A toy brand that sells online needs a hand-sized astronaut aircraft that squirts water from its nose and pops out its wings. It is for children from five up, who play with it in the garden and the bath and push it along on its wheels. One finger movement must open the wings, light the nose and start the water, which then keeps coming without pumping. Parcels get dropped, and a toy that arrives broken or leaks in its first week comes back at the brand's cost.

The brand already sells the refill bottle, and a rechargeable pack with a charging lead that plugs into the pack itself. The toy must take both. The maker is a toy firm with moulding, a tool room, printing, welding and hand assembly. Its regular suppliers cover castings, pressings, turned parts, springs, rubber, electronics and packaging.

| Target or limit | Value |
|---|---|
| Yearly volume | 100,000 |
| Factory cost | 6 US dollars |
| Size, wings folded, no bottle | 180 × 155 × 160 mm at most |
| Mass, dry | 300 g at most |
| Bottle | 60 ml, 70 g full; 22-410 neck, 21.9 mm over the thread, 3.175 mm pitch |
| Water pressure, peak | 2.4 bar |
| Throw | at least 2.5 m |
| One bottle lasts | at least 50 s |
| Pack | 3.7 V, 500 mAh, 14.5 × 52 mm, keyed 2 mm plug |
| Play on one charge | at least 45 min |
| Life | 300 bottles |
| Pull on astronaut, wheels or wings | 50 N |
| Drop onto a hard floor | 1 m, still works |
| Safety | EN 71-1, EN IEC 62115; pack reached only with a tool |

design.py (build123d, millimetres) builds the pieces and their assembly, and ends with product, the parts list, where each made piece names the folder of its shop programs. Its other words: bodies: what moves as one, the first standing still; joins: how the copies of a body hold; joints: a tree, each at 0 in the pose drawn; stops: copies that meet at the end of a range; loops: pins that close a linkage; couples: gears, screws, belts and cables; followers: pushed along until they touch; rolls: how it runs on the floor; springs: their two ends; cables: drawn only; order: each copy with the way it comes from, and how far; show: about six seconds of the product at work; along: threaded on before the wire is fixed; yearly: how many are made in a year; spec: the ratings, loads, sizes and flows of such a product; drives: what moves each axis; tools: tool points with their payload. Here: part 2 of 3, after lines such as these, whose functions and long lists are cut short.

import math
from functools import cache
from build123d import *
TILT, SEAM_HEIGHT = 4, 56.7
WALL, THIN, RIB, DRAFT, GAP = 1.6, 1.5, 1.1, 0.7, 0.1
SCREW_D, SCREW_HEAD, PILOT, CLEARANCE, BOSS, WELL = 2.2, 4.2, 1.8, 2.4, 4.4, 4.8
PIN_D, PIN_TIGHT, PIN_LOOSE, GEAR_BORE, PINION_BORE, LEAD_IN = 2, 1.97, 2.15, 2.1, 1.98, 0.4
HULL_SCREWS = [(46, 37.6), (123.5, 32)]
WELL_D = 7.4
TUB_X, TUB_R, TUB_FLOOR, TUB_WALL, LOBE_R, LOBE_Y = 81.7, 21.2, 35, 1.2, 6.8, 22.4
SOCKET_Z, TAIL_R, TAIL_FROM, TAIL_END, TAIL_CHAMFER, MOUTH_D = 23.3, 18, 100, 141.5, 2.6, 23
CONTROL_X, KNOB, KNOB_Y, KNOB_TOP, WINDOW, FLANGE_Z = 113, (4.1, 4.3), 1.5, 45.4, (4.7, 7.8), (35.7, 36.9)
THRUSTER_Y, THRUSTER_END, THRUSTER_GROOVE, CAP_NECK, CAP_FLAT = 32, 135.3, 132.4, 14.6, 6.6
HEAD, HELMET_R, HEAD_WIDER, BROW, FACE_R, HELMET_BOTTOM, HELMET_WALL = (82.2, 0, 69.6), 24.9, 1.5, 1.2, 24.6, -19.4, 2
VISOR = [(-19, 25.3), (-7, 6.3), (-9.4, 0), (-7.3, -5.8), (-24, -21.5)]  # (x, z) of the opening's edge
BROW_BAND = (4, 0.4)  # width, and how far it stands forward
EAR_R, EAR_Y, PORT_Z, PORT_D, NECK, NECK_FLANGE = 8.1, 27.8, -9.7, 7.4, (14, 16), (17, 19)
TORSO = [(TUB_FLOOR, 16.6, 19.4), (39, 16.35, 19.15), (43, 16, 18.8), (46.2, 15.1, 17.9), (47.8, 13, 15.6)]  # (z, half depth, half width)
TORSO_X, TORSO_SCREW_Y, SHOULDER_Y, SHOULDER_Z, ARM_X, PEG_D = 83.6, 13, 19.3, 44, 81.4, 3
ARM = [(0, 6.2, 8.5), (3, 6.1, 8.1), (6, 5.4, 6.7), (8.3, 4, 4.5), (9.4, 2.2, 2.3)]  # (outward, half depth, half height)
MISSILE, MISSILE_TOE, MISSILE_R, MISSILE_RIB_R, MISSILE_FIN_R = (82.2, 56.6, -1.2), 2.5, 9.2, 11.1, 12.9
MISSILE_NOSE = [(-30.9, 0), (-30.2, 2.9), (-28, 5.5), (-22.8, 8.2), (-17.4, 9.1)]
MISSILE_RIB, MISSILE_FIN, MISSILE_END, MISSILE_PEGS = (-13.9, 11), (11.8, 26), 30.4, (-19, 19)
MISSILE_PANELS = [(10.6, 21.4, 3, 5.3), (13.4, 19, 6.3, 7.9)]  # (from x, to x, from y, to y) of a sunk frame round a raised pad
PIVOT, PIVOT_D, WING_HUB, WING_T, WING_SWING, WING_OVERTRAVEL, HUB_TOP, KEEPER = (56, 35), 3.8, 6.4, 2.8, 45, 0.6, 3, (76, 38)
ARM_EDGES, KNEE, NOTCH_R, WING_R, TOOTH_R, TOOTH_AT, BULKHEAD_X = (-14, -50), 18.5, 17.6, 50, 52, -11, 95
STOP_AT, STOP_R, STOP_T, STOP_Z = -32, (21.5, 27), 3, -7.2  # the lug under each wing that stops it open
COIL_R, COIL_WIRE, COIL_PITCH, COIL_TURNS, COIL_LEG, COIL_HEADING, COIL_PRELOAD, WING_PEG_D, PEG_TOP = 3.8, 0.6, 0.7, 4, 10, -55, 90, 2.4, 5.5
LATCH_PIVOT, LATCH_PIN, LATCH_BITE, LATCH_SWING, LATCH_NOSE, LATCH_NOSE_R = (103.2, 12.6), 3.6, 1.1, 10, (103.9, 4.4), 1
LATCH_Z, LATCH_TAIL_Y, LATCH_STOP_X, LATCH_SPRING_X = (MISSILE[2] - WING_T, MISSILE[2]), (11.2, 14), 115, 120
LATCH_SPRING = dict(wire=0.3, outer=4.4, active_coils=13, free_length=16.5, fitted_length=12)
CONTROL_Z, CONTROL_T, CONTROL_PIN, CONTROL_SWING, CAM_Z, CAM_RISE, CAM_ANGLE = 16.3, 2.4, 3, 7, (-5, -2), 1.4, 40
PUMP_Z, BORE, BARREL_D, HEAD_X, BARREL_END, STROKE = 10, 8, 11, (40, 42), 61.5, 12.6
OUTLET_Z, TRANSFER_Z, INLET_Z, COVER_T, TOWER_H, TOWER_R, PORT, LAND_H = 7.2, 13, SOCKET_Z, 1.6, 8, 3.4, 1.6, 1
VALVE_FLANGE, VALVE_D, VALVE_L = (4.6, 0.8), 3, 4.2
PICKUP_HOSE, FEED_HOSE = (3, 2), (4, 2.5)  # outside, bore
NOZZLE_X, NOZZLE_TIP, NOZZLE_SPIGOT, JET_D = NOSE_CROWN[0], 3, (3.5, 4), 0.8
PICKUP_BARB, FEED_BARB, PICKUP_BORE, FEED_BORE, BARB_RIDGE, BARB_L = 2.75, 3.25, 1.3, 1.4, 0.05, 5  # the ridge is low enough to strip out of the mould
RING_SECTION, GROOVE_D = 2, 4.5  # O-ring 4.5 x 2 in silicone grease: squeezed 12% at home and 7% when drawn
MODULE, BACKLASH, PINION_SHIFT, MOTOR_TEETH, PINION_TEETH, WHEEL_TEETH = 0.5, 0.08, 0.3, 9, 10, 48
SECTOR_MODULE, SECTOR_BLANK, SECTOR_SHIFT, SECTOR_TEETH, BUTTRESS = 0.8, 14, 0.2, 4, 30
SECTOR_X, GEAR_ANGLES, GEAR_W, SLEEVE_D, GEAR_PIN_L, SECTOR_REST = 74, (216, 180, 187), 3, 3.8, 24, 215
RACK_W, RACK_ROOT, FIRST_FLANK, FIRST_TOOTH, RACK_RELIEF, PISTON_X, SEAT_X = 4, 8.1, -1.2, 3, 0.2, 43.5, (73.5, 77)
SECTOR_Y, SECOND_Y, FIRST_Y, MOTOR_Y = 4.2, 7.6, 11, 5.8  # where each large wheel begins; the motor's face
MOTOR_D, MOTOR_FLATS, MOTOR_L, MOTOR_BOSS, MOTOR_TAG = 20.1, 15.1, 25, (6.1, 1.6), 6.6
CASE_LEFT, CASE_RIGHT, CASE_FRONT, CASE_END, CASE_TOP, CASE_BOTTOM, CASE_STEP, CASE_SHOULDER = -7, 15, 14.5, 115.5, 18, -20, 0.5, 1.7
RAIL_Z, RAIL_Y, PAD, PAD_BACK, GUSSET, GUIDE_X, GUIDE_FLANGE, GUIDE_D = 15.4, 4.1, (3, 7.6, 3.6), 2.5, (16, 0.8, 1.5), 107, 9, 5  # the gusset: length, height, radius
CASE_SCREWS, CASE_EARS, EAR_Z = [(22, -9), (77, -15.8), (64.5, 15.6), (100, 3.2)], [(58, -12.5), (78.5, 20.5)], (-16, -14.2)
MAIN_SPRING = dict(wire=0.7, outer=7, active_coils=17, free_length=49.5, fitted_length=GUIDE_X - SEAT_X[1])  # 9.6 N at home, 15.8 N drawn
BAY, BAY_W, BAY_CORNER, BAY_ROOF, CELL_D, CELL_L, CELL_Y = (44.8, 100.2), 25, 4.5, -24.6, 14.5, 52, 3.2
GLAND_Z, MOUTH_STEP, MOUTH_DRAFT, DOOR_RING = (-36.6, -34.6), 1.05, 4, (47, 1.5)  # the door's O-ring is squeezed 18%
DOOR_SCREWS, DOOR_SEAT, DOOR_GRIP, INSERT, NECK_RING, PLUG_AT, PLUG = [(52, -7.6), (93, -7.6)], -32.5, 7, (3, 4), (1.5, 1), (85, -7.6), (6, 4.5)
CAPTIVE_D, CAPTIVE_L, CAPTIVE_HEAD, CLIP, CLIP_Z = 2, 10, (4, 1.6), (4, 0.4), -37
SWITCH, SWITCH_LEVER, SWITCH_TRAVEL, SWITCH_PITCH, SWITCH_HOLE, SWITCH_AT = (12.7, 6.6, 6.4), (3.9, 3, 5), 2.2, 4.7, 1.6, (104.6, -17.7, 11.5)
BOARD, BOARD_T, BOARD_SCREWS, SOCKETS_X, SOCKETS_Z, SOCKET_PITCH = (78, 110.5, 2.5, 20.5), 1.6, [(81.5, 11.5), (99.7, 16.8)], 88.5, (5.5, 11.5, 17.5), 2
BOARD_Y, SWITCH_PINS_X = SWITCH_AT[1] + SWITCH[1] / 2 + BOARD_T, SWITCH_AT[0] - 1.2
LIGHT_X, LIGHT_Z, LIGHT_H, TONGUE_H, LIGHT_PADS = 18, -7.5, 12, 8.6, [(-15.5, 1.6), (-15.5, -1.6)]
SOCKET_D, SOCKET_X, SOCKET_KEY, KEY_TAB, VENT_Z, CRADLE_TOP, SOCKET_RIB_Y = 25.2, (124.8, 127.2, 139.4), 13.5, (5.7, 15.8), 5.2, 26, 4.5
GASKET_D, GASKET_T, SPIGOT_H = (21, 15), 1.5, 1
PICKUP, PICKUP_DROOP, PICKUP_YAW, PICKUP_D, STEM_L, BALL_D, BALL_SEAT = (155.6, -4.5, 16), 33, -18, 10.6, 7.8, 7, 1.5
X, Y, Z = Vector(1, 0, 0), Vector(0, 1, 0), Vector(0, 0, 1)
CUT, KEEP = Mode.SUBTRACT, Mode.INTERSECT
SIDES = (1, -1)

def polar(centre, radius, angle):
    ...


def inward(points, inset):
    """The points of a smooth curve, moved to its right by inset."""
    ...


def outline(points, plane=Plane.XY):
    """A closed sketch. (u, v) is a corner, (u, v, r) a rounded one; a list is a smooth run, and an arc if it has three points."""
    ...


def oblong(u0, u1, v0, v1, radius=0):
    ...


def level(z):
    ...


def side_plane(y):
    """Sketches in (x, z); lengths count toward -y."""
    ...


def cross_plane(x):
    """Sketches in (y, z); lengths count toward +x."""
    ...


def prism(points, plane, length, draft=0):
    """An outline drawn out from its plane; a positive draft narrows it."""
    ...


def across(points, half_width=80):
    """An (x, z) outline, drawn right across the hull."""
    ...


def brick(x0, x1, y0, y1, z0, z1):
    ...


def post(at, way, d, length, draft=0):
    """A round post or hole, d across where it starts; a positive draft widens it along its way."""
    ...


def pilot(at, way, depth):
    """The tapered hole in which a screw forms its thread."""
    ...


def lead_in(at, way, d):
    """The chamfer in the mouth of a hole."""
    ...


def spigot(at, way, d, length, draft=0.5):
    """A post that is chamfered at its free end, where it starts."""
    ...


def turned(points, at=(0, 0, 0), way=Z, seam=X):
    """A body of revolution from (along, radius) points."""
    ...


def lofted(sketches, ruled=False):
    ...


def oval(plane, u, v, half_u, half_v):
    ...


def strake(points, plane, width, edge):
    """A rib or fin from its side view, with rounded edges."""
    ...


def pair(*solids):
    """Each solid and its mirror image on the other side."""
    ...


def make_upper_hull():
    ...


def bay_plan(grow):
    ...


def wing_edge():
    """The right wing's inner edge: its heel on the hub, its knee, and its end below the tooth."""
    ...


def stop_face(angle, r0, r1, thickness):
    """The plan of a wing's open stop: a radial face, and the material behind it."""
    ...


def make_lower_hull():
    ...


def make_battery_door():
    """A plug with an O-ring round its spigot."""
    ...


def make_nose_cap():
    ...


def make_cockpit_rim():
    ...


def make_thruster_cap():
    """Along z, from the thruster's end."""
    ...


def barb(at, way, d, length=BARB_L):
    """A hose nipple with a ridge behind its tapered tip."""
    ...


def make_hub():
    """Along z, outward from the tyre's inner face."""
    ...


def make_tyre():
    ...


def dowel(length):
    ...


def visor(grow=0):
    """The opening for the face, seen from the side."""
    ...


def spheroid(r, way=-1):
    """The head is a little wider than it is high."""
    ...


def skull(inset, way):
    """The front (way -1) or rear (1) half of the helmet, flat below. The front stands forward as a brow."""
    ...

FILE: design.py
def helmet_lip(outer, inner, reach):
    """A ring that reaches forward from the helmet's seam, between two depths below the skin."""
    rings = [lofted([oval(cross_plane(x), 0, 0, HELMET_R + HEAD_WIDER - depth, HELMET_R - depth) for x in (-reach, 0.8)]) for depth in (outer, inner)]
    return rings[0].cut(rings[1], brick(-2, 2, -30, 30, -30, -12.4 - reach))


def helmet_half(way):
    with BuildPart() as half:
        add(skull(0, way))
        ear = turned([(22, 0), (22, EAR_R + 1), (EAR_Y - 2.1, EAR_R + 0.9, 0.3), (EAR_Y - 2, EAR_R + 0.1), (EAR_Y - 0.5, EAR_R, 0.7), (EAR_Y, 0)], way=Y, seam=X * -way)
        add(pair(ear & brick(min(0, way * 30), max(0, way * 30), -30, 30, -30, 30)))
        add(skull(HELMET_WALL, way), mode=CUT)
        add(prism(oblong(-NECK[0] / 2 - GAP, NECK[0] / 2 + GAP, -NECK[1] / 2 - GAP, NECK[1] / 2 + GAP, 3), level(HELMET_BOTTOM - 1), 4), mode=CUT)
    return half.part


def make_helmet_front():
    (x0, z0), (x1, z1) = VISOR[3:]
    below = Vector(z0 - z1, 0, x1 - x0).normalized()
    offset = Vector(x0, 0, z0).dot(below) + 1.4
    r, plane = math.sqrt(HELMET_R**2 - offset**2) - 0.7, Plane(below * offset, x_dir=Y, z_dir=below)
    with BuildPart() as bead:  # along the chin
        with BuildLine(plane) as path:
            EllipticalCenterArc((0, 0), r + HEAD_WIDER, r + BROW * 0.75, start_angle=180, arc_size=180)
        with BuildSketch(Plane(path.line @ 0, z_dir=path.line % 0)):
            Circle(1.9)
        sweep()
        add([skull(0.8, -1), brick(-30, 0, -30, 30, -30, HELMET_BOTTOM + 0.6), brick(-3, 5, -30, 30, -30, 30)], mode=CUT)
    with BuildPart() as front:
        add([helmet_half(-1), bead.part])
        add((skull(0, -1).moved(Pos(-BROW_BAND[1], 0, 0)) & visor(BROW_BAND[0])).cut(skull(0.8, -1), brick(-40, 0, -30, 30, -30, VISOR[1][1] + 1.5)))  # band along the brow
        add(visor(), mode=CUT)
        add(helmet_lip(0.97, 3, 1.1), mode=CUT)  # rebate
    return front.part


def make_helmet_rear():
    port = Vector(math.sqrt(HELMET_R**2 - PORT_Z**2), 0, PORT_Z)
    with BuildPart() as rear:
        add(helmet_half(1))
        add(helmet_lip(1.05, HELMET_WALL - 0.03, 0.95))  # lip
        add(turned([(-1.4, 0), (-1.4, 6.7), (0.4, 5.9, 0.4), (0.4, 0)], port, port.normalized(), Y))  # ring round the port
        add(post((2, 0, PORT_Z), X, PORT_D + 2, 24, DRAFT) & skull(0.7, 1))
        add([post((2 + THIN, 0, PORT_Z), X, PORT_D - 0.5, 26, DRAFT), post((0, 0, PORT_Z), X, CLEARANCE, 5)], mode=CUT)
    return rear.part


def make_pilot_face():
    """The screw from the rear port draws it onto the edge of the opening."""
    with BuildPart() as face:
        add(spheroid(FACE_R))
        add(visor(-0.03), mode=KEEP)
        add(spheroid(FACE_R - THIN), mode=CUT)
        add(post((2, 0, PORT_Z), -X, BOSS, 26, 0.5) & spheroid(FACE_R - 0.7))
        add(pilot((2, 0, PORT_Z), -X, 11), mode=CUT)
    return face.part


def trunk(inset):
    with BuildPart() as form:
        add(lofted([oval(level(z - inset * 0.9), TORSO_X, 0, a - inset, b - inset) for z, a, b in TORSO]))
        add(post((TORSO_X, 0, TORSO[-1][0] - 2), Z, 2 * (TORSO[-1][1] - 0.3 - inset), HEAD[2] + HELMET_BOTTOM - TORSO[-1][0] + 1.9 - inset, -2))
    return form.part


def make_torso():
    """In the hull's frame."""
    z, x = HEAD[2] + HELMET_BOTTOM, HEAD[0]
    with BuildPart() as backpack:
        add(prism(oblong(TORSO_X + 13.5, TORSO_X + 17, -5, 5, 1.2), level(46.8), TUB_FLOOR - 47.8, -1.2))
        fillet(backpack.faces().sort_by(Axis.Z)[-1].edges(), 0.9)
    with BuildPart() as torso:
        add(trunk(0))
        add(backpack.part)
        add(pair(prism(oblong(ARM_X - 4.5, ARM_X + 4.5, 16, SHOULDER_Y - GAP, 1), level(TUB_FLOOR + 11.5), -11.5, -0.5)))  # shoulders
        add(prism(oblong(x - NECK[0] / 2, x + NECK[0] / 2, -NECK[1] / 2, NECK[1] / 2, 3), level(z - 1), HELMET_WALL + 2))
        add(prism(oblong(x - NECK_FLANGE[0] / 2, x + NECK_FLANGE[0] / 2, -NECK_FLANGE[1] / 2, NECK_FLANGE[1] / 2, 4), level(z + HELMET_WALL + 0.25), THIN))
        add([trunk(THIN), brick(50, 110, -30, 30, 30, TUB_FLOOR)], mode=CUT)
        add(prism(oblong(x - NECK[0] / 2 + THIN, x + NECK[0] / 2 - THIN, THIN - NECK[1] / 2, NECK[1] / 2 - THIN, 1.5), level(z - 3), 8, 1), mode=CUT)
        add(pair(post((TORSO_X, TORSO_SCREW_Y, TUB_FLOOR), Z, BOSS, 14, 0.5) & trunk(0.7)))
        add(pair(prism(oblong(ARM_X - 2.6, ARM_X + 4, 14.4, 19), level(SHOULDER_Z - 2.6), 7, -DRAFT) & trunk(0.7)))  # pads behind the arms' holes
        add(pair(pilot((TORSO_X, TORSO_SCREW_Y, TUB_FLOOR), Z, 10), post((ARM_X, SHOULDER_Y + 1, SHOULDER_Z), -Y, PEG_D + GAP, 4.1)), mode=CUT)
    return torso.part


def sleeve(inset):
    return lofted([oval(level(out - inset * (1 if out else 0.3)), 0, 0, a - inset * (1 - out / 25), b - inset * (1 - out / 25)) for out, a, b in ARM])


def make_arm():
    """Along z, outward from the shoulder; y is up."""
    with BuildPart() as arm:
        add(sleeve(0))
        add(brick(-9, 9, -1.3, -0.7, 1, 12).cut(sleeve(0.3)), mode=CUT)  # cuff
        add(sleeve(1.4), mode=CUT)
        add([post((0, 0, -3), Z, PEG_D, 3), post((0, 0, 0), Z, PEG_D, ARM[-1][0] - 0.9, 0.5)])
    return arm.part


# Missiles and wings
def missile_body(inset, way):
    r, end = MISSILE_R - inset, MISSILE_END - inset
    if inset:
        nose = inward(MISSILE_NOSE, inset)
        points = [[(nose[0][0], 0), *nose[1:]], (19.5, r - 0.2), (21.6, r - 0.9), (25, r - 1), (25.8, 6.3 - inset), (end - 0.2, 6.3 - inset), (end, 0)]
    else:
        points = [MISSILE_NOSE, (-16.6, r - 0.6), (-15.9, r), (20.9, r, 0.5), (21.6, r - 1.1), (22.5, r - 0.1, 0.8), (26.4, r - 0.3, 2.4), (26.8, 6.6), (end - 0.2, 6.6, 1.3), (end, 0)]
    return turned(points, way=X, seam=Z * -way)


def missile_half(way):
    """The upper (way 1) or lower (-1) shell of a missile, about its screw."""
    (x0, x1), (x2, x3), upright = MISSILE_RIB, MISSILE_FIN, Plane((0, 0, 0), x_dir=X, z_dir=Y * -way)
    fin = [(x2 - 1, 7.8, 1.1), (x3 - 0.4, 7.8, 1.1), (x3 - 0.4, MISSILE_FIN_R, 1.8), (x2 + 3.4, MISSILE_FIN_R, 2.5)]
    side_fin = [(x2 - 0.4, 6, 1.1), (x3 + 1.6, 6, 1.1), (x3 + 1.6, MISSILE_FIN_R, 1.8), (x2 + 2.6, MISSILE_FIN_R, 2.5)]
    spine = [(x0, -1.6), (1.6, x1)] if way > 0 else [(x0, x1)]
    with BuildPart() as half:
        add(missile_body(0, way))
        for a, b, y0, y1 in MISSILE_PANELS:
            frame, pad = (prism(oblong(a + less, b - less, y0 + less, y1 - less, 0.75 - less), level(way * 3), way * 8) for less in (0, 0.45))
            add(pair(frame.cut(post((0, 0, 0), X, 2 * MISSILE_R - 0.7, 25))), mode=CUT)
            add(pair(pad & post((0, 0, 0), X, 2 * MISSILE_R + 0.3, 20.4)))
        add([*[strake(oblong(a, b, 8, MISSILE_RIB_R, 1.2), upright, 2.8, 0.9) for a, b in spine], strake(fin, upright, 2.8, 1)])
        add(pair(strake(oblong(x0, x1, 8, MISSILE_RIB_R, 1.2), Plane.XY, 2.8, 0.9), strake(side_fin, Plane.XY, 2.8, 1)))
        add([missile_body(THIN, way), brick(-40, 40, -20, 20, min(0, -way * 20), max(0, -way * 20))], mode=CUT)
        add([post((x, 0, 0), Z * way, 4, 8.2, DRAFT) for x in MISSILE_PEGS])
    return half.part


def make_missile_top():
    with BuildPart() as top:
        add(missile_half(1))
        add(post((0, 0, 0), Z, WELL_D - 0.4, 9, DRAFT) & missile_body(0.7, 1))
        add([post((0, 0, THIN), Z, WELL - 0.3, 11, 0.5), post((0, 0, -1), Z, CLEARANCE, 4)], mode=CUT)
        add([post((x, 0, 0), -Z, 1.8, 2.5, -2) for x in MISSILE_PEGS])
    return top.part


MISSILE_PLACE = Location(MISSILE, (0, 0, -MISSILE_TOE))
WING_PEG = polar(polar(PIVOT, COIL_LEG - 1.5, COIL_HEADING), COIL_R + (COIL_WIRE + WING_PEG_D) / 2, COIL_HEADING + 90)


def make_right_wing():
    """The missile's lower shell on its plate, in the hull's frame."""
    z, (heel, knee, end) = MISSILE[2], wing_edge()
    plan = [PIVOT, heel, (*knee, 4), end, polar(PIVOT, TOOTH_R, TOOTH_AT - 1.5), polar(PIVOT, TOOTH_R, TOOTH_AT)]
    plan += [[polar(PIVOT, WING_R, a) for a in (TOOTH_AT, 4, 19)], [polar(PIVOT, NOTCH_R, a) for a in (58, 20, ARM_EDGES[0])]]
    with BuildPart() as wing:
        add(prism(plan, level(z), -WING_T))
        add(missile_body(0.7, -1).moved(MISSILE_PLACE), mode=CUT)
        add(missile_half(-1).moved(MISSILE_PLACE))
        add(prism(stop_face(STOP_AT, *STOP_R, -STOP_T), level(STOP_Z), z - STOP_Z, -0.5))
        add([post((*PIVOT, z), -Z, WING_HUB, WING_T), post((*PIVOT, z), Z, WING_HUB, HUB_TOP - z, -0.5), post((*WING_PEG, z), Z, WING_PEG_D, PEG_TOP - z, -0.5)])
        add([post((*PIVOT, HUB_TOP), -Z, PIVOT_D + 2 * GAP, 8, 0.5), lead_in((*PIVOT, z - WING_T), Z, PIVOT_D + 3 * GAP)], mode=CUT)
        with Locations(MISSILE_PLACE):
            add(post((0, 0, 0), -Z, BOSS, 8.2, DRAFT))
            add([pilot((0, 0, 0), -Z, 7.4), *[post((x, 0, 0), -Z, 1.9, 7, -0.5) for x in MISSILE_PEGS]], mode=CUT)
    return wing.part


def make_left_wing():
    with BuildPart() as wing:
        mirror(make_right_wing(), Plane.XZ)
    return wing.part


def coil_legs():
    """Directions of the wing spring's fixed and moving leg, and the angle through which it is wound."""
    dx, dy = HULL_SCREWS[0][0] - PIVOT[0], HULL_SCREWS[0][1] - PIVOT[1]
    fixed = math.degrees(math.atan2(dy, dx) + math.asin((COIL_R + (COIL_WIRE + WELL_D) / 2) / math.hypot(dx, dy)))
    return fixed, COIL_HEADING, 360 * COIL_TURNS + fixed - 180 - COIL_HEADING


COIL_H = COIL_PITCH * coil_legs()[2] / 360


def coil_leg(moving):
    """Root and tip of a leg, from the middle of the coil."""
    way = coil_legs()[moving]
    root, z = polar((0, 0), COIL_R, way + (90 if moving else -90)), COIL_H * (moving - 0.5)
    return Vector(*root, z), Vector(*polar(root, COIL_LEG, way), z)


def make_wing_spring():
    with BuildPart() as spring:
        with BuildSketch():
            Circle(COIL_R + COIL_WIRE / 2 + 0.02)
            Circle(COIL_R - COIL_WIRE / 2 - 0.02, mode=CUT)
        extrude(amount=(COIL_H + COIL_WIRE) / 2 + 0.02, both=True)
        add([post(root, tip - root, COIL_WIRE, COIL_LEG) for root, tip in map(coil_leg, (0, 1))])
    return spring.part


def make_latch():
    """The right wing's hook, about its pivot; turned over, it serves the left. Its finger and tail balance its head against knocks."""
    (x, y), (nose_x, nose_y), r, (inner, outer) = LATCH_PIVOT, LATCH_NOSE, LATCH_NOSE_R, LATCH_TAIL_Y
    seat, front, rear, hub = LATCH_SPRING["fitted_length"] / 2, LATCH_SPRING_X - 2.4, LATCH_SPRING_X + 2.4, LATCH_PIN / 2 + 1.7
    head = [(*polar(PIVOT, TOOTH_R + 4.2, TOOTH_AT - 10), 2), (*polar(PIVOT, TOOTH_R + 4.2, TOOTH_AT + 2.5), 1.5), polar(PIVOT, TOOTH_R + 0.6, TOOTH_AT + 4.2)]
    head += [polar(PIVOT, radius, TOOTH_AT + a) for radius, a in ((TOOTH_R - LATCH_BITE, 0.5), (TOOTH_R - LATCH_BITE, 0), (TOOTH_R + 0.4, 0), (TOOTH_R + 0.4, -8))]
    finger = [(x - hub, y + hub - 1, 2), (x - hub - 1, nose_y - r, 1.5), [(nose_x, nose_y - r), (nose_x + r, nose_y), (nose_x, nose_y + r)], (nose_x - r, nose_y + r + 0.4), (nose_x - r, y - hub)]
    peg = [(LATCH_SPRING_X + u, seat - v) for u, v in ((-1.2, 0), (-1, 2), (1, 2), (1.2, 0))]
    tail = [(x + 2.5, y - hub + 0.3, 2), (x + hub + 0.5, inner), (front, inner, 1), (front, seat), *peg, (rear, seat), (rear, outer, 4), (x + hub + 2, outer)]
    with BuildPart() as latch:
        add(prism([(u - x, v - y, *more) if isinstance(p, tuple) else [(a - x, b - y) for a, b in p] for p in head + finger + tail for u, v, *more in [p]], level(-WING_T / 2), WING_T))
        Hole(LATCH_PIN / 2 + GAP)
        chamfer(latch.edges().filter_by(lambda e: e.is_closed), 0.25)
    return latch.part


def cam_plan():
    """The control's foot from above: two ramps, each with a dwell, on which the noses of the latches ride."""
    (x, y), r, angle = LATCH_NOSE, LATCH_NOSE_R, math.radians(CAM_ANGLE)
    low, high, foot, rear = x + r, x + r - CAM_RISE, r * math.tan(angle / 2), CONTROL_X + CONTROL_T / 2
    right, left = ([(low, at - foot), (high, at - foot - CAM_RISE / math.tan(angle)), (high, at - 3.2)] for at in (y, -y))
    return [(low, y + 1), *right, (low, -0.5), *left, (rear, left[-1][1]), (rear, y + 1)]


def make_control():
    """A lever that rocks in the gearbox's tail, in the hull's frame; only the knob shows."""
    (a, b), half, plane = (KNOB[0] / 2, KNOB[1] / 2), CONTROL_T / 2, cross_plane(CONTROL_X)
    y, z, jaw, hose = SWITCH_AT[1], SWITCH_AT[2] + SWITCH_TRAVEL / 2, SWITCH_LEVER[0] / 2 + 0.05, FEED_HOSE[0] / 2 + 1.3
    fork = [(-2.5, z - 2.8, 3), (y + 5, z - 2.8), (y + 3, z - 4), (y - 2.2, z - 4), (y - 2.2, z - jaw - 0.6), (y - 0.25, z - jaw), (y + 2.3, z - jaw - 0.35)]
    fork += [(p[0], 2 * z - p[1]) for p in fork[:0:-1]]
    crook = [(-3, z + 2.8), (-3, CONTROL_Z + 2.5, 1.5), (hose, SOCKET_Z - hose, 2), (hose, SOCKET_Z + 2.5, 2), (KNOB_Y - b, SOCKET_Z + 5.5, 2), (KNOB_Y - b, FLANGE_Z[0] + 0.3), (KNOB_Y + b, FLANGE_Z[0] + 0.3)]
    crook += [(KNOB_Y + b, SOCKET_Z + 8, 3), (hose + 4.3, SOCKET_Z + 4, 4), (hose + 4.3, CONTROL_Z + 2, 5), (2.5, CONTROL_Z - 6, 5)]
    with BuildPart() as control:
        add(prism(oblong(CONTROL_X - a, CONTROL_X + a, KNOB_Y - b, KNOB_Y + b, 1.2), level(KNOB_TOP), sum(FLANGE_Z) / 2 - KNOB_TOP, -0.3))
        fillet(control.faces().sort_by(Axis.Z)[-1].edges(), 0.7)
        # the flange under the window, the crook round the hose, the fork for the switch, the pivot and the foot
        add([prism(oblong(KNOB_Y - 6.4, KNOB_Y + 6.4, *FLANGE_Z), plane, way * 4.2, DRAFT) for way in SIDES])
        add(prism([(-2.5, CAM_Z[1] - 1), *fork, *crook, (2.5, CAM_Z[1] - 1)], plane.offset(-half), CONTROL_T))
        add([post((CONTROL_X, 0, CONTROL_Z), X * way, CONTROL_PIN, reach) for way, reach in ((-1, CONTROL_X - GUIDE_X - THIN - 0.3), (1, CASE_END + THIN - CONTROL_X))])
        cam = cam_plan()
        add(prism(cam, level(CAM_Z[0]), CAM_Z[1] - CAM_Z[0]) & prism(oblong(cam[-2][1], cam[-1][1], *CAM_Z), plane.offset(half), -12, 0.5))
    return control.part


# The gear train and the pump; each wheel is built along z, which is the hull's y
def flank_of(module, count, shift):
    """The root radius of an involute wheel, and (radius, half angle) of a tooth from its base circle to its tip."""
    pitch, pressure = module * count / 2, math.radians(20)
    base, tip, thickness = pitch * math.cos(pressure), pitch + module * (1 + shift), module * (math.pi / 2 + 2 * shift * math.tan(pressure)) - BACKLASH / 2
    rise = [(r, math.degrees(thickness / pitch / 2 + math.tan(pressure) - pressure - math.tan(a) + a)) for r in (base, (base + tip) / 2, tip) for a in [math.acos(base / r)]]
    return pitch - module * (1.25 - shift), rise


def toothed(count, shift, z0, z1):
    """A spur wheel with a tooth on +x."""
    (root, rise), points = flank_of(MODULE, count, shift), []
    for angle in (-k * 360 / count for k in range(count)):
        points += [polar((0, 0), root, angle + rise[0][1]), [polar((0, 0), r, angle + a) for r, a in rise], [polar((0, 0), r, angle - a) for r, a in rise[::-1]], polar((0, 0), root, angle - rise[0][1])]
    return prism(points, level(z0), z1 - z0)


def gear(z, small):
    """A large wheel that starts at z, on its pinion or sector."""
    end, land, drafted = CASE_RIGHT - 0.2, 3, 4.6
    with BuildPart() as wheel:
        add([toothed(WHEEL_TEETH, -PINION_SHIFT, z, z + GEAR_W), small])
        add(turned([(z + GEAR_W, 3), (z + 1.6, 3.2), (z + 1.6, WHEEL_TEETH * MODULE / 2 - 2.4), (z + GEAR_W, WHEEL_TEETH * MODULE / 2 - 2.2)]), mode=CUT)
        add(post((0, 0, z + GEAR_W), Z, SLEEVE_D + 0.1, end - z - GEAR_W, -0.5))
        # the bore runs on a land at each end, and has draft between them
        r, wide = GEAR_BORE / 2, GEAR_BORE / 2 + drafted * math.tan(math.radians(0.5))
        add([turned([(-5, 0), (-5, wide), (end - land - drafted, wide), (end - land, r), (end, r), (end, 0)]), lead_in((0, 0, small.bounding_box().min.Z), Z, GEAR_BORE - 0.2)], mode=CUT)
    return wheel.part

def make_sector_gear():
    """The first two teeth are one, and the last is buttressed, since these carry the spring alone."""
    (root, rise), step = flank_of(SECTOR_MODULE, SECTOR_BLANK, SECTOR_SHIFT), 360 / SECTOR_BLANK

    def face(k, way):
        """The driving (way 1) or the idle (-1) flank of a tooth, with the fillet at its root."""
        return [(*polar((0, 0), root, way * (rise[0][1] + 0.5) - k * step), 0.3), [polar((0, 0), r, way * a - k * step) for r, a in rise[::way]]][::way]

    last, tip = (SECTOR_TEETH - 1) * step, rise[-1][0]
    points = [*face(0, 1), [polar((0, 0), tip, a) for a in (rise[-1][1], -step / 2, -step - rise[-1][1])], *face(1, -1), *face(2, 1), *face(2, -1), *face(3, 1)]
    points += [polar((0, 0), tip, -last - rise[-1][1]), [polar((0, 0), root, a) for a in (-last - BUTTRESS, 180, step)]]
    with BuildPart() as sector:
        add(prism(points, level(-RACK_W / 2), SECTOR_Y + RACK_W / 2))
        add(turned([(-RACK_W / 2, 2.05), (SECTOR_Y - 1, 2.1), (SECTOR_Y - 1, 3.15), (-RACK_W / 2, 3.2)]), mode=CUT)
    return gear(SECTOR_Y, sector.part)


def make_second_gear():
    return gear(SECOND_Y, toothed(PINION_TEETH, PINION_SHIFT, SECTOR_Y - 0.2, SECOND_Y))


def make_first_gear():
    return gear(FIRST_Y, toothed(PINION_TEETH, PINION_SHIFT, SECOND_Y - 0.2, FIRST_Y))


def make_pinion():
    with BuildPart() as pinion:
        add(toothed(MOTOR_TEETH, PINION_SHIFT, FIRST_Y - 0.2, FIRST_Y + GEAR_W + 0.4))
        add(post((0, 0, 0), Z, PINION_BORE, 20), mode=CUT)
    return pinion.part


RACK_LINE = RACK_ROOT - 1.25 * SECTOR_MODULE
PINIONS = (PINION_TEETH, PINION_TEETH, MOTOR_TEETH)


def gear_train():
    """(x, z) and angle of the sector, the second and first gear and the motor, each in mesh with the one before."""
    train = [((SECTOR_X, RACK_LINE - SECTOR_MODULE * (SECTOR_BLANK / 2 + SECTOR_SHIFT)), SECTOR_REST)]
    for way, teeth in zip(GEAR_ANGLES, PINIONS):
        centre, angle = train[-1]
        train.append((polar(centre, MODULE * (WHEEL_TEETH + teeth) / 2, way), (180 - way - (0.5 + (way + angle) * WHEEL_TEETH / 360) * 360 / teeth) % 360))
    return train


AXES = [centre for centre, _ in gear_train()]


def make_piston():
    """In the hull's frame. The rack has no second tooth, so that the sector comes in freely and meets the first on its flank."""
    pitch, lean, tip, r = math.pi * SECTOR_MODULE, SECTOR_MODULE * math.tan(math.radians(20)), RACK_LINE - SECTOR_MODULE, BORE / 2 - 0.15
    teeth = [(RACK_RELIEF - k * pitch, pitch / 2 - BACKLASH / 2 - RACK_RELIEF) for k in range(SECTOR_TEETH - 1, 1, -1)] + [(0, FIRST_TOOTH)]
    rack = [(SECTOR_X + FIRST_FLANK + x + u, z) for x, thick in teeth for u, z in ((-1.25 * lean, RACK_ROOT), (lean, tip), (thick - lean, tip), (thick + 1.25 * lean, RACK_ROOT))]
    top, lug, (length, height, radius) = PUMP_Z + 2, RAIL_Z - RIB, GUSSET
    gusset = [(rack[-1][0], lug), (SEAT_X[0], lug), (SEAT_X[0], top + height, radius), (SEAT_X[0] - length, top)]  # braces the lug that strikes the stop pad
    with BuildPart() as piston:
        add(turned([(0, 0), (0.05, r - 0.3), (0.4, r), (1.4, r), (1.45, GROOVE_D / 2), (3.95, GROOVE_D / 2), (4, r), (5.4, r), (5.5, 0)], (PISTON_X, 0, PUMP_Z), X, Z))
        add(across([(PISTON_X + 5, RACK_ROOT), *rack, *gusset, (PISTON_X + 5, top)], RACK_W / 2))
        for way in SIDES:  # the spring's seat, which passes the sector's wheel, and its lug, which runs between the rails and the roof
            add(prism(oblong(*SEAT_X, PUMP_Z - 2.6, CASE_TOP - GAP), side_plane(0), way * MAIN_SPRING["outer"] / 2, 0.5))
            add(prism(oblong(*SEAT_X, lug, CASE_TOP - GAP), side_plane(0), way * (RAIL_Y - 0.2), 0.5))
            add(prism(oblong(*SEAT_X, RAIL_Z + GAP, CASE_TOP - GAP), side_plane(0), way * (RAIL_Y + 1.5), 0.5))
        add(post((SEAT_X[1] - 0.5, 0, PUMP_Z), X, 4, 7, -2))
    return piston.part


def make_spring_guide():
    """Along z, forward from the main spring's rear end. It reaches to 0.4 from the drawn piston."""
    length, r = GUIDE_X - SEAT_X[1] - STROKE - 6.9, GUIDE_D / 2
    with BuildPart() as guide:
        add(turned([(-THIN, 1.3), (-THIN, GUIDE_FLANGE / 2 - 0.3), (0.3 - THIN, GUIDE_FLANGE / 2), (0, GUIDE_FLANGE / 2), (0, r), (length - 1.5, r - 0.15), (length, r - 0.9), (length, 0), (length - THIN, 0), (length - THIN, 1.1)]))
    return guide.part


def head_plan():
    r = BARREL_D / 2 + 1
    return [[(-r, PUMP_Z), (0, PUMP_Z - r), (r, PUMP_Z)], [(4, INLET_Z), (0, INLET_Z + 4), (-4, INLET_Z)]]


def upright_slot(z0, z1, r0, r1):
    return [[(-r0, z0), (0, z0 - r0), (r0, z0)], [(r1, z1), (0, z1 + r1), (-r1, z1)]]


def lands(grow):
    """Two spigots on the cylinder's head, which are cemented into the cover: each shuts one chamber all round and clamps its valve."""
    x, r = HEAD_X[0], VALVE_FLANGE[0] / 2 + grow
    return [post((x, 0, OUTLET_Z), -X, 2 * r, LAND_H), prism(upright_slot(TRANSFER_Z, INLET_Z, PORT + grow, r), cross_plane(x), -LAND_H)]


def make_cylinder():
    with BuildPart() as cylinder:
        add([prism(head_plan(), cross_plane(HEAD_X[0]), HEAD_X[1] - HEAD_X[0]), *lands(0)])
        add([post((HEAD_X[1], 0, PUMP_Z), X, BARREL_D + 0.2, BARREL_END - HEAD_X[1], -0.5), barb((HEAD_X[1], 0, INLET_Z), X, FEED_BARB)])
        add(turned([(HEAD_X[1], 0), (HEAD_X[1], BORE / 2 - 0.04), (BARREL_END - 0.8, BORE / 2 + 0.125), (BARREL_END, BORE / 2 + 0.5), (BARREL_END, 0)], (0, 0, PUMP_Z), X, Z), mode=CUT)
        add([post((HEAD_X[0] - LAND_H, 0, z), X, d, 9) for z, d in ((OUTLET_Z, PORT), (TRANSFER_Z, PORT), (INLET_Z, FEED_BORE))], mode=CUT)
    return cylinder.part


def make_valve_cover():
    x, deep = HEAD_X[0], TOWER_H - 1.4
    with BuildPart() as cover:
        add(prism(head_plan(), cross_plane(x), -COVER_T))
        add(prism(upright_slot(OUTLET_Z, INLET_Z, TOWER_R, TOWER_R), cross_plane(x - COVER_T), COVER_T - TOWER_H, 1))
        add(spigot((x - TOWER_H - NOZZLE_SPIGOT[1], 0, OUTLET_Z), X, *NOZZLE_SPIGOT))
        add(lands(GAP / 2), mode=CUT)
        for z in (OUTLET_Z, INLET_Z):  # the valves' chambers
            add([post((x, 0, z), -X, VALVE_D + 0.9, deep, -1), post((x, 0, z), -X, VALVE_FLANGE[0] + GAP, LAND_H + VALVE_FLANGE[1] - 0.15)], mode=CUT)
        add(prism(upright_slot(TRANSFER_Z, INLET_Z, 1.1, 1.1), cross_plane(x), -deep, 1), mode=CUT)
        add(post((x, 0, OUTLET_Z), -X, PORT, TOWER_H + NOZZLE_SPIGOT[1]), mode=CUT)
    return cover.part


NOZZLE_L = HEAD_X[0] - TOWER_H - NOZZLE_X


def make_nozzle():
    """Along z, rearward from its tip to the socket that is cemented on the valve cover."""
    r, seat, neck = NOZZLE_TIP / 2, (NOZZLE_SPIGOT[0] + GAP) / 2, NOZZLE_L - NOZZLE_SPIGOT[1] - 0.2
    outside = [(0, r - 0.3), (0.5, r), (3, r + 0.03), (6, r + 0.7), (neck - 2, r + 1), (neck - 0.5, seat + 1.05), (NOZZLE_L, seat + 1.1)]
    inside = [(NOZZLE_L, seat + 0.04), (neck, seat), (neck, 1.4), (6, 1.15), (2.6, JET_D / 2 + 0.15), (1, JET_D / 2), (0, JET_D / 2)]
    with BuildPart() as nozzle:
        add(turned(outside + inside))
    return nozzle.part


def make_stop_pad():
    with BuildPart() as pad:
        Box(PAD[1], PAD[2], PAD[0], align=(Align.CENTER, Align.CENTER, Align.MIN))
    return pad.part


def case_plan(grow):
    front, head, rear, r, slant = CASE_FRONT - grow, HEAD_X[0] - COVER_T - GAP - grow, CASE_END + grow, 1 + grow, 0.65 * grow
    bottom, step, shoulder, top = CASE_BOTTOM - grow, CASE_STEP - grow, CASE_SHOULDER + grow, CASE_TOP + grow
    return [(front, -16 - 0.75 * grow, r), (28 - 0.15 * grow, bottom, r), (80 + slant, bottom, r), (89 + slant, step), (rear, step, r), (rear, top, r / 3), (head, top), (head, shoulder), (front, shoulder, r)]


def motor_plan(grow):
    (x, z), r, flat = AXES[3], MOTOR_D / 2 + grow, MOTOR_FLATS / 2 + grow
    h = math.sqrt(r**2 - flat**2)
    return [[(x + flat, z + h), (x, z + r), (x - flat, z + h)], [(x - flat, z - h), (x, z - r), (x + flat, z - h)]]


CONTROL_SLOT = (CONTROL_X - CONTROL_T / 2 - 0.2, CONTROL_X + CONTROL_T / 2 + 0.2)


def case_windows(way):
    """Notches in the rim for the pump's head, the lamps and the control, each with its depth on the left and on the right."""
    windows = [(HEAD_X[0] - COVER_T - 0.17, HEAD_X[1] + 0.17, CASE_TOP - 1, 25, 5.3, 5.3), (HEAD_X[0] - TOWER_H, HEAD_X[0], OUTLET_Z - TOWER_R - 0.25, 25, TOWER_R + 0.15, TOWER_R + 0.15)]
    windows += [(CASE_FRONT - 3, CASE_FRONT + 1, LIGHT_Z - LIGHT_H / 2 + 1, LIGHT_Z + LIGHT_H / 2 - 1, -CASE_LEFT - THIN, CASE_RIGHT - THIN)]
    windows += [(*CONTROL_SLOT, CASE_TOP - 1, CASE_TOP + 3, 3.8, 8.2), (*CONTROL_SLOT, CASE_STEP - 3, CASE_STEP + 1, 3, 5.2)]
    return [prism(oblong(*window[:4]), side_plane(0), -way * window[4 + (way > 0)], DRAFT) for window in windows]


def case_half(way):
    """The left (way -1) or right (1) tray of the gearbox, in the hull's frame."""
    depth, wall = abs(CASE_RIGHT if way > 0 else CASE_LEFT), GUIDE_X + THIN
    (x, y), cradle_z = CASE_EARS[way > 0], 6 if way > 0 else 2.6  # on the right, the cradles stand above the wheels

    def rib(x0, x1, z0, z1, start=0):
        return prism(oblong(x0, x1, z0, z1), side_plane(way * start), -way * (depth + 0.3 - start), -0.5)

    with BuildPart() as case:
        add(prism(case_plan(THIN), side_plane(0), -way * (depth + THIN), 0.5))
        add(prism(case_plan(0), side_plane(0), -way * depth, 0.5), mode=CUT)
        # cradles of the barrel, the pad's back, the rails, and the slot for the spring guide's flange
        add([rib(a, a + RIB, cradle_z, CASE_TOP + 0.3).cut(post((a - 1, 0, PUMP_Z), X, d, 4)) for a, d in ((HEAD_X[1] + 0.15, BARREL_D + 0.3), (55, BARREL_D + 0.1))])
        add([rib(SEAT_X[0] - PAD[0] - PAD_BACK, SEAT_X[0] - PAD[0], RAIL_Z - RIB, CASE_TOP + 0.3), rib(SEAT_X[0] - PAD[0] - 0.5, SEAT_X[1] + STROKE + 1, RAIL_Z - RIB, RAIL_Z, RAIL_Y)])
        add([rib(wall, wall + THIN, CASE_STEP - 0.3, CASE_TOP + 0.3), rib(GUIDE_X - RIB - 0.2, wall + GAP, CASE_STEP - 0.3, CASE_TOP + 0.3).cut(guide_room())])
        # three ribs that keep the middle of the main spring straight
        r, span = MAIN_SPRING["outer"] / 2 + 0.3, (SEAT_X[1] + STROKE + 0.8, CASE_SCREWS[3][0] - 3.5)
        add([rib(*span, PUMP_Z + r, RAIL_Z), rib(*span, PUMP_Z - r - RIB, PUMP_Z - r), rib(*span, PUMP_Z - RIB / 2, PUMP_Z + RIB / 2, r)])
        add([*case_windows(way), post((wall, 0, CONTROL_Z), X, CONTROL_PIN + 2 * GAP, 10)], mode=CUT)
        add(brick(LIGHT_X - BOARD_T - GAP, LIGHT_X + GAP, -20, 20, LIGHT_Z - TONGUE_H / 2 - GAP, LIGHT_Z + TONGUE_H / 2 + GAP), mode=CUT)  # for the light board's tongue
        # the ear that is screwed to the hull
        add(prism(oblong(x - 4, x + 4, *EAR_Z), side_plane(y + way * 3), way * (abs(y) + 2.5 - depth), -0.5))
        add([post((x, y, EAR_Z[0] - 1), Z, CLEARANCE, 4), brick(x - CLEARANCE / 2, x + CLEARANCE / 2, *sorted((y, y + way * 5)), EAR_Z[0] - 1, EAR_Z[1] + 1)], mode=CUT)
    return case.part


def guide_room():
    r, flange = MAIN_SPRING["outer"] / 2 + 0.25, GUIDE_FLANGE / 2 + GAP
    return turned([(-3, 0), (-3, r), (-0.2, r), (-0.2, flange), (THIN + 1, flange), (THIN + 1, 0)], (GUIDE_X, 0, PUMP_Z), X, Z)


PIN_FROM = CASE_LEFT + 0.4


def make_gearbox_left():
    (x, z), floor, wall = AXES[3], MOTOR_Y - MOTOR_L - GAP, CASE_LEFT - THIN
    with BuildPart() as case:
        add(case_half(-1))
        add(prism(motor_plan(1.5), side_plane(CASE_LEFT - 1), CASE_LEFT - floor + 0.4, 0.5))  # the motor's pocket
        add(prism(motor_plan(0.18), side_plane(CASE_LEFT + 0.5), CASE_LEFT + 0.5 - floor, 0.5), mode=CUT)
        add([post((x, floor + 1, z), -Y, MOTOR_BOSS[0] + GAP, 4), *[brick(x - 1.8, x + 1.8, floor - 3, floor + 1, z + t - 1.2, z + t + 1.2) for t in (MOTOR_TAG, -MOTOR_TAG)]], mode=CUT)
        for (u, v), top in zip(AXES, (-RACK_W / 2, SECTOR_Y - 0.2, SECOND_Y - 0.2)):  # seats of the gears' pins
            add(post((u, top - 0.2, v), -Y, SLEEVE_D + 0.35, top - CASE_LEFT, DRAFT))
            add([post((u, PIN_FROM, v), Y, PIN_TIGHT, 2.5), post((u, PIN_FROM + 2.5, v), Y, PIN_TIGHT + 0.06, 12, DRAFT)], mode=CUT)
        add([post((u, CASE_LEFT + 1, v), -Y, CLEARANCE, 4) for u, v in CASE_SCREWS], mode=CUT)
        add(brick(LIGHT_X - BOARD_T - THIN, LIGHT_X + THIN, wall - 1, CASE_LEFT + 1, LIGHT_Z - 3, LIGHT_Z + 3), mode=CUT)  # passes the lamps' leads and their plug
        # the switch board's bosses, the ledge that keeps the left latch down, and the window for the control's fork
        add([post((u, BOARD_Y, v), Y, BOSS, wall - BOARD_Y + 0.3, DRAFT) for u, v in BOARD_SCREWS])
        add([pilot((u, BOARD_Y, v), Y, CASE_LEFT - BOARD_Y + 0.5) for u, v in BOARD_SCREWS], mode=CUT)
        add(prism(oblong(LATCH_PIVOT[0] - 3.5, LATCH_PIVOT[0] + 5, CASE_STEP - THIN + 0.15, CASE_STEP), side_plane(-LATCH_PIVOT[1] - 4), -LATCH_PIVOT[1] - 4.3 - wall, -0.5))
        add(brick(*CONTROL_SLOT, wall - 1, CASE_LEFT + 1, SWITCH_AT[2] - 3.3, SWITCH_AT[2] + 5.5), mode=CUT)
    return case.part


def make_gearbox_right():
    (x, z), (u1, v1), (_, _, top, rear), (boss_d, boss_l) = AXES[3], AXES[2], CASE_SCREWS, MOTOR_BOSS
    webs = [(top[0] - 2, top[0] + 2, top[1], CASE_TOP + 0.3), (rear[0] - 2, rear[0] + 2, CASE_STEP - 0.3, rear[1])]  # join the posts to the walls
    with BuildPart() as case:
        add(case_half(1))
        # the collar seats the motor's front bearing; it is open toward the first gear and relieved round the pinion
        r = (boss_d + GAP) / 2
        bore = turned([(0, 0), (0, r + 0.3), (0.35, r), (boss_l + 0.2, r), (boss_l + 2, r + 0.2), (CASE_RIGHT - MOTOR_Y + 1, r + 0.14), (CASE_RIGHT - MOTOR_Y + 1, 0)], (x, MOTOR_Y, z), Y)
        add(post((x, MOTOR_Y + 0.05, z), Y, 9.6, CASE_RIGHT - MOTOR_Y + 0.3, 0.5).cut(bore, post((u1, 0, v1), Y, WHEEL_TEETH * MODULE + 1.7, 16, -0.5)))
        add([post((u, CASE_RIGHT + 1, v), Y, BOSS + 0.6, 2.6, -2) for u, v in AXES])
        deep, r = PIN_FROM + GEAR_PIN_L + 0.2 - CASE_RIGHT, (PIN_D + GAP) / 2
        add([turned([(0, 0), (0, r + 0.3), (0.3, r), (deep, r), (deep, 0)], (u, CASE_RIGHT, v), Y) for u, v in AXES[:3]], mode=CUT)
        add(post((x, CASE_RIGHT, z), Y, PIN_D + 0.8, 1.5), mode=CUT)  # room for the end float of the motor's shaft
        add([post((u, CASE_LEFT, v), Y, BOSS, CASE_RIGHT - CASE_LEFT + 0.3, 0.5) for u, v in CASE_SCREWS])
        add([prism(oblong(*edges), side_plane(0), -CASE_RIGHT - 0.3, -0.5) for edges in webs])
        add([pilot((u, CASE_LEFT, v), Y, 11) for u, v in CASE_SCREWS], mode=CUT)
    return case.part


def coil(spring):
    with BuildPart() as tube:
        with BuildSketch():
            Circle(spring["outer"] / 2)
            Circle(spring["outer"] / 2 - spring["wire"], mode=CUT)
        extrude(amount=spring["fitted_length"])
    return tube.part


def make_main_spring():
    return coil(MAIN_SPRING)


def make_latch_spring():
    return coil(LATCH_SPRING)


# Boards
def on_board(x, z):
    """A place on the switch board, which counts from the middle pin of the switch."""
    return x - SWITCH_PINS_X, z - SWITCH_AT[2]


BOARD_OUTLINE = [on_board(x, z) for x, z in oblong(*BOARD)]
LIGHT_Y, LIGHT_HALF = (CASE_RIGHT + CASE_LEFT) / 2, (CASE_RIGHT - CASE_LEFT) / 2 - 0.2
LIGHT_EDGE = [(LIGHT_PADS[0][0] - 2.5, TONGUE_H / 2), (-LIGHT_HALF, TONGUE_H / 2), (-LIGHT_HALF, LIGHT_H / 2), (LIGHT_HALF, LIGHT_H / 2), (LIGHT_HALF, TONGUE_H / 2), (LIGHT_HALF + THIN, TONGUE_H / 2)]
LIGHT_OUTLINE = LIGHT_EDGE + [(u, -v) for u, v in LIGHT_EDGE[::-1]]


def make_switch_board():
    with BuildPart() as board:
        extrude(outline(BOARD_OUTLINE), BOARD_T, dir=Z)
        with Locations(*[on_board(x, z) for x, z in BOARD_SCREWS]):
            Hole(CLEARANCE / 2)
        with GridLocations(0, SWITCH_PITCH, 1, 3):
            Hole(SWITCH_HOLE / 2)
        with Locations(*[on_board(SOCKETS_X + s * SOCKET_PITCH / 2, z) for z in SOCKETS_Z for s in SIDES]):
            Hole(0.375)
    return board.part


def make_light_board():
    """Its two tongues stand in the gearbox's walls; the longer one takes the leads."""
    with BuildPart() as board:
        extrude(outline(LIGHT_OUTLINE), BOARD_T, dir=Z)
        with Locations(*LIGHT_PADS):
            Hole(0.45)
    return board.part


# Bought pieces
def make_motor():
    with BuildPart() as motor:
        for less, top, length in ((0, 0, MOTOR_L - 5), (1, 5 - MOTOR_L, 5)):  # can and end cap
            with BuildSketch(level(top)):
                Circle((MOTOR_D - less) / 2)
                Rectangle(MOTOR_D + 1, MOTOR_FLATS - less, mode=KEEP)
            extrude(amount=-length)
        fillet(motor.faces().sort_by(Axis.Z)[-1].edges(), 0.9)
        add([post((0, 0, 0), Z, *MOTOR_BOSS), post((0, 0, -MOTOR_L), -Z, MOTOR_BOSS[0], 1.5)])
        add(post((0, 0, -2.6), Z, PIN_D + 0.04, 5), mode=CUT)
        with Locations(*[(s * MOTOR_TAG, 0, -MOTOR_L - 1.5) for s in SIDES]):
            Box(0.4, 2, 3)
    return motor.part


def make_motor_shaft():
    with BuildPart() as shaft:
        add(post((0, 0, -2.5), Z, PIN_D, 11.5))
        chamfer(shaft.edges().group_by(Axis.Z)[-1], 0.2)
    return shaft.part


def make_gear_pin():
    return dowel(GEAR_PIN_L)


def cross_recess(top):
    return across([(-1.2, top + 0.07), (-0.3, top - 1.13), (0.3, top - 1.13), (1.2, top + 0.07)], 0.25)


def tapping(length):
    with BuildPart() as screw:
        add(turned([(-length, 0), (-length, 0.2), (1.76 - length, SCREW_D / 2), (0, SCREW_D / 2), (0, SCREW_HEAD / 2), (1.06, SCREW_HEAD / 2), (1.83, 1.4), (1.83, 0)]))
        with PolarLocations(0, 2, angular_range=180):
            add(cross_recess(1.83), mode=CUT)
    return screw.part


def make_screw():
    return tapping(8)


def make_short_screw():
    return tapping(6.5)


def make_captive_screw():
    r, neck, (head_d, head_h) = CAPTIVE_D / 2, NECK_RING[0] / 2, CAPTIVE_HEAD
    with BuildPart() as screw:
        shank = [(-CAPTIVE_L, 0), (-CAPTIVE_L, neck), (0.25 - CAPTIVE_L, r), (-DOOR_GRIP, r), (-DOOR_GRIP, neck), (0, neck)]
        add(turned([*shank, (0, head_d / 2), (0.7, head_d / 2), (head_h, 1.2), (head_h, 0)]))
        with PolarLocations(0, 2, angular_range=180):
            add(cross_recess(head_h), mode=CUT)
    return screw.part


def make_screw_clip():
    with BuildPart() as clip:
        with BuildSketch():
            Circle(CLIP[0] / 2)
            Circle(NECK_RING[0] / 2, mode=CUT)
            Rectangle(CLIP[0], 1.3, align=(Align.MIN, Align.CENTER), mode=CUT)
        extrude(amount=CLIP[1])
    return clip.part


def make_insert():
    with BuildPart() as insert:
        Cylinder(INSERT[0] / 2, INSERT[1], align=(Align.CENTER, Align.CENTER, Align.MAX))
        Hole(CAPTIVE_D / 2)
    return insert.part


def make_switch_body():
    """Along z, from its back; it lies on its side, and its pins turn toward +y into the board."""
    (length, width, height), (lever_w, lever_t, _), back = SWITCH, SWITCH_LEVER, SWITCH_PINS_X - SWITCH_AT[0]
    with BuildPart() as body:
        with Locations((0, 0, height / 2)):
            Box(length - 0.4, width - 0.4, height)
        with Locations((0, 0, height / 2 + 0.4)):
            Box(length, width, height - 0.8)  # steel frame
        with Locations((0, 0, height)):
            Box(lever_w + SWITCH_TRAVEL + 0.1, lever_t + 0.1, 2, mode=CUT)
        with GridLocations(SWITCH_PITCH, 0, 3, 1):
            add(brick(-0.6, 0.6, -0.25, 0.25, back, 0).fuse(brick(-0.6, 0.6, -0.25, width / 2 + BOARD_T + 1.2, back - 0.25, back + 0.25)))
    return body.part


def make_switch_lever():
    with BuildPart() as lever:
        with Locations((-SWITCH_TRAVEL / 2, 0, SWITCH[2] - 0.95)):
            Box(*SWITCH_LEVER[:2], SWITCH_LEVER[2] + 0.95, align=(Align.CENTER, Align.CENTER, Align.MIN))
    return lever.part


def make_valve():
    """A duckbill, drawn with its lips just parted; the water leaves along z."""
    (flange_d, flange_t), r, tip = VALVE_FLANGE, VALVE_D / 2, VALVE_FLANGE[1] + VALVE_L
    with BuildPart() as valve:
        add([post((0, 0, 0), Z, flange_d, flange_t), post((0, 0, 0), Z, VALVE_D, tip)])
        add(pair(prism([(r + 0.1, 2), (0.55, tip + 0.1), (r + 1, tip + 0.1)], cross_plane(-2), 4)), mode=CUT)
        add(post((0, 0, 0), Z, PORT + 0.2, tip) & prism([(-r, 0), (r, 0), (1, 2), (0.2, tip), (-0.2, tip), (-1, 2)], cross_plane(-2), 4), mode=CUT)
    return valve.part


def o_ring(bore, section):
    with BuildPart() as ring:
        Torus((bore + section) / 2, section / 2)
    return ring.part


def make_piston_ring():
    return o_ring(GROOVE_D, RING_SECTION)


def make_neck_ring():
    return o_ring(*NECK_RING)


def make_door_ring():
    """As it lies round the door's spigot, in the hull's frame."""
    r = DOOR_RING[1] / 2
    path = outline(bay_plan(r - GAP), level(sum(GLAND_Z) / 2)).wire()
    with BuildPart() as ring:
        with BuildSketch(Plane(path @ 0, z_dir=path % 0)):
            Circle(r)
        sweep(path=path)
    return ring.part


def make_pickup_ball():
    with BuildPart() as ball:
        Sphere(BALL_D / 2)
    return ball.part


def make_cell():
    with BuildPart() as cell:
        Cylinder(CELL_D / 2, CELL_L)
        fillet(cell.edges().filter_by(GeomType.CIRCLE), 1)
    return cell.part


def make_cell_socket():
    """The keyed socket on the board's lead; its mouth faces -z."""
    with BuildPart() as socket:
        add([brick(-PLUG[0] / 2, PLUG[0] / 2, -PLUG[1] / 2, PLUG[1] / 2, -3, 3), brick(-3.6, 3.6, -PLUG[1] / 2, PLUG[1] / 2, THIN + GAP, 3)])
        with PolarLocations(0, 2):  # barbs that snap under the bay's roof
            add(across([(PLUG[0] / 2, -2.2), (PLUG[0] / 2 + 0.45, -0.4), (PLUG[0] / 2 + 0.45, -GAP), (PLUG[0] / 2, -GAP)], 1))
        add([brick(-2.4, 2.4, -1.5, 1.5, -3, 1), brick(-0.6, 0.6, 0, 3, -3, 0)], mode=CUT)
    return socket.part


def make_board_socket():
    """The same socket with pins; its mouth faces -z, and its back lies on the board."""
    with BuildPart() as socket:
        add(brick(-PLUG[0] / 2, PLUG[0] / 2, -PLUG[1] / 2, PLUG[1] / 2, -3, 3))
        add([brick(-2.4, 2.4, -1.5, 1.5, -3, 1), brick(-0.6, 0.6, 0, 3, -3, 0)], mode=CUT)
        with GridLocations(SOCKET_PITCH, 0, 2, 1):
            add(brick(-0.25, 0.25, -0.25, 0.25, 3, 3 + BOARD_T + 1.2))
    return socket.part


def make_cell_plug():
    with BuildPart() as plug:
        add([brick(-2.42, 2.42, -1.52, 1.52, -3, 1), brick(-2.9, 2.9, -1.5, 2.2, -5, -3), brick(-0.5, 0.5, 0, 2.2, -3, -0.5)])
    return plug.part


def make_lead_plug():
    return make_cell_plug()


def hose(size, barb_d, start, start_way, between, end, end_way, grip=BARB_L - 0.3):
    """From barb to barb: start and end are their tips, and it is pushed over the last by grip."""
    (d, bore), start, end = size, Vector(start), Vector(end)
    with BuildPart() as tube:
        with BuildLine() as path:
            Line(start - start_way * (BARB_L - 0.3), start)
            Spline(start, *between, end, tangents=(start_way, end_way), tangent_scalars=(1, 1)) if between else Line(start, end)
            Line(end, end + end_way * grip)
        with BuildSketch(Plane(path.line @ 0, z_dir=start_way)):
            Circle(d / 2)
            Circle(bore / 2, mode=CUT)
        sweep()
        for at, way, length in ((start, -start_way, BARB_L - 0.3), (end, end_way, grip)):  # the ends, as stretched on their barbs
            add(turned([(0, 0), (0, d / 2 - 0.1), (0.8, d / 2 + 0.2), (length, d / 2 + 0.2), (length, 0)], at, way, Z.cross(way).normalized()))
            add(post(at, way, barb_d - 2 * GAP, length), mode=CUT)
    return tube.part


PICKUP_WAY = Vector(*polar((0, 0), math.cos(math.radians(PICKUP_DROOP)), PICKUP_YAW), -math.sin(math.radians(PICKUP_DROOP)))


def make_pickup_hose():
    return hose(PICKUP_HOSE, PICKUP_BARB, (SOCKET_X[1] + SPIGOT_H + BARB_L, 0, SOCKET_Z), X, [(141, -1, SOCKET_Z + 0.9)], Vector(PICKUP) - PICKUP_WAY * STEM_L, PICKUP_WAY, STEM_L - 1.6)


def make_feed_hose():
    return hose(FEED_HOSE, FEED_BARB, (HEAD_X[1] + BARB_L, 0, INLET_Z), X, [], (SOCKET_X[0] - BARB_L, 0, SOCKET_Z), X)


# Placing
HULL = Location((0, 0, SEAM_HEIGHT), (0, TILT, 0))


def place(at=(0, 0, 0), z=Z, x=None, spin=0):
    """Where a piece stands, from a point and its z and x in the hull's frame."""
    return HULL * Plane(at, x_dir=x or (Y if abs(z.X) > 0.5 else X), z_dir=z).location * Rot(0, 0, spin)


def spot(*at):
    return [round(v, 3) for v in (HULL * Pos(*at)).position]


def heading(way):
    return [round(v, 5) for v in way.rotate(Axis.Y, TILT)]


def on_missile(side):
    return place((MISSILE[0], side * MISSILE[1], MISSILE[2]), spin=-side * MISSILE_TOE)


def on_coil(side):
    return place((PIVOT[0], side * PIVOT[1], MISSILE[2] + GAP + (COIL_H + COIL_WIRE) / 2), Z * side)


def on_axis(k):
    (x, z), angle = gear_train()[k]
    return place((x, 0, z), Y, spin=angle)


SOCKETS_Y = BOARD_Y - BOARD_T - 3

if __name__ == "__main__":
    screw, short_screw, valve, gear_pin, hub, tyre = make_screw(), make_short_screw(), make_valve(), make_gear_pin(), make_hub(), make_tyre()
    arm, missile_top, thruster_cap, wing_spring = make_arm(), make_missile_top(), make_thruster_cap(), make_wing_spring()
    latch, board_socket, lead_plug = make_latch(), make_board_socket(), make_lead_plug()
    captive_screw, screw_clip, neck_ring, insert = make_captive_screw(), make_screw_clip(), make_neck_ring(), make_insert()
    switch, motor = place(SWITCH_AT, X, -Z), place((AXES[3][0], MOTOR_Y, AXES[3][1]), Y, Z)
    assembly = Compound(children=[
        HULL * make_lower_hull(),  # Lower hull-1
        HULL * make_upper_hull(),  # Upper hull-1
        HULL * make_nose_cap(),  # Nose cap-1
        HULL * make_cockpit_rim(),  # Cockpit rim-1
        HULL * make_battery_door(),  # Battery door-1
        HULL * make_door_ring(),  # Door ring-1
        *[place((x, y, DOOR_SEAT), -Z) * insert for x, y in DOOR_SCREWS],  # Insert
        *[place((x, y, DOOR_SEAT - DOOR_GRIP + 0.65 * NECK_RING[1])) * neck_ring for x, y in DOOR_SCREWS],  # Neck ring
        *[place((x, y, DOOR_SEAT - DOOR_GRIP), -Z) * captive_screw for x, y in DOOR_SCREWS],  # Captive screw
        *[place((x, y, CLIP_Z), Z, -Y) * screw_clip for x, y in DOOR_SCREWS],  # Screw clip
        *[place((THRUSTER_END, s * THRUSTER_Y, 0), X) * thruster_cap for s in SIDES],  # Thruster cap
        HULL * make_torso(),  # Torso-1
        place(HEAD) * make_helmet_front(),  # Helmet front-1
        place(HEAD) * make_helmet_rear(),  # Helmet rear-1
        place(HEAD) * make_pilot_face(),  # Pilot face-1
        *[place((ARM_X, s * SHOULDER_Y, SHOULDER_Z), Y * s, X * -s) * arm for s in SIDES],  # Arm
        HULL * make_right_wing(),  # Right wing-1
        HULL * make_left_wing(),  # Left wing-1
        *[on_missile(s) * missile_top for s in SIDES],  # Missile top
        *[on_coil(s) * wing_spring for s in SIDES],  # Wing spring
        *[place((LATCH_PIVOT[0], s * LATCH_PIVOT[1], sum(LATCH_Z) / 2), Z * s) * latch for s in SIDES],  # Latch
        place((LATCH_SPRING_X, -LATCH_SPRING["fitted_length"] / 2, sum(LATCH_Z) / 2), Y) * make_latch_spring(),  # Latch spring-1
        HULL * make_control(),  # Control-1
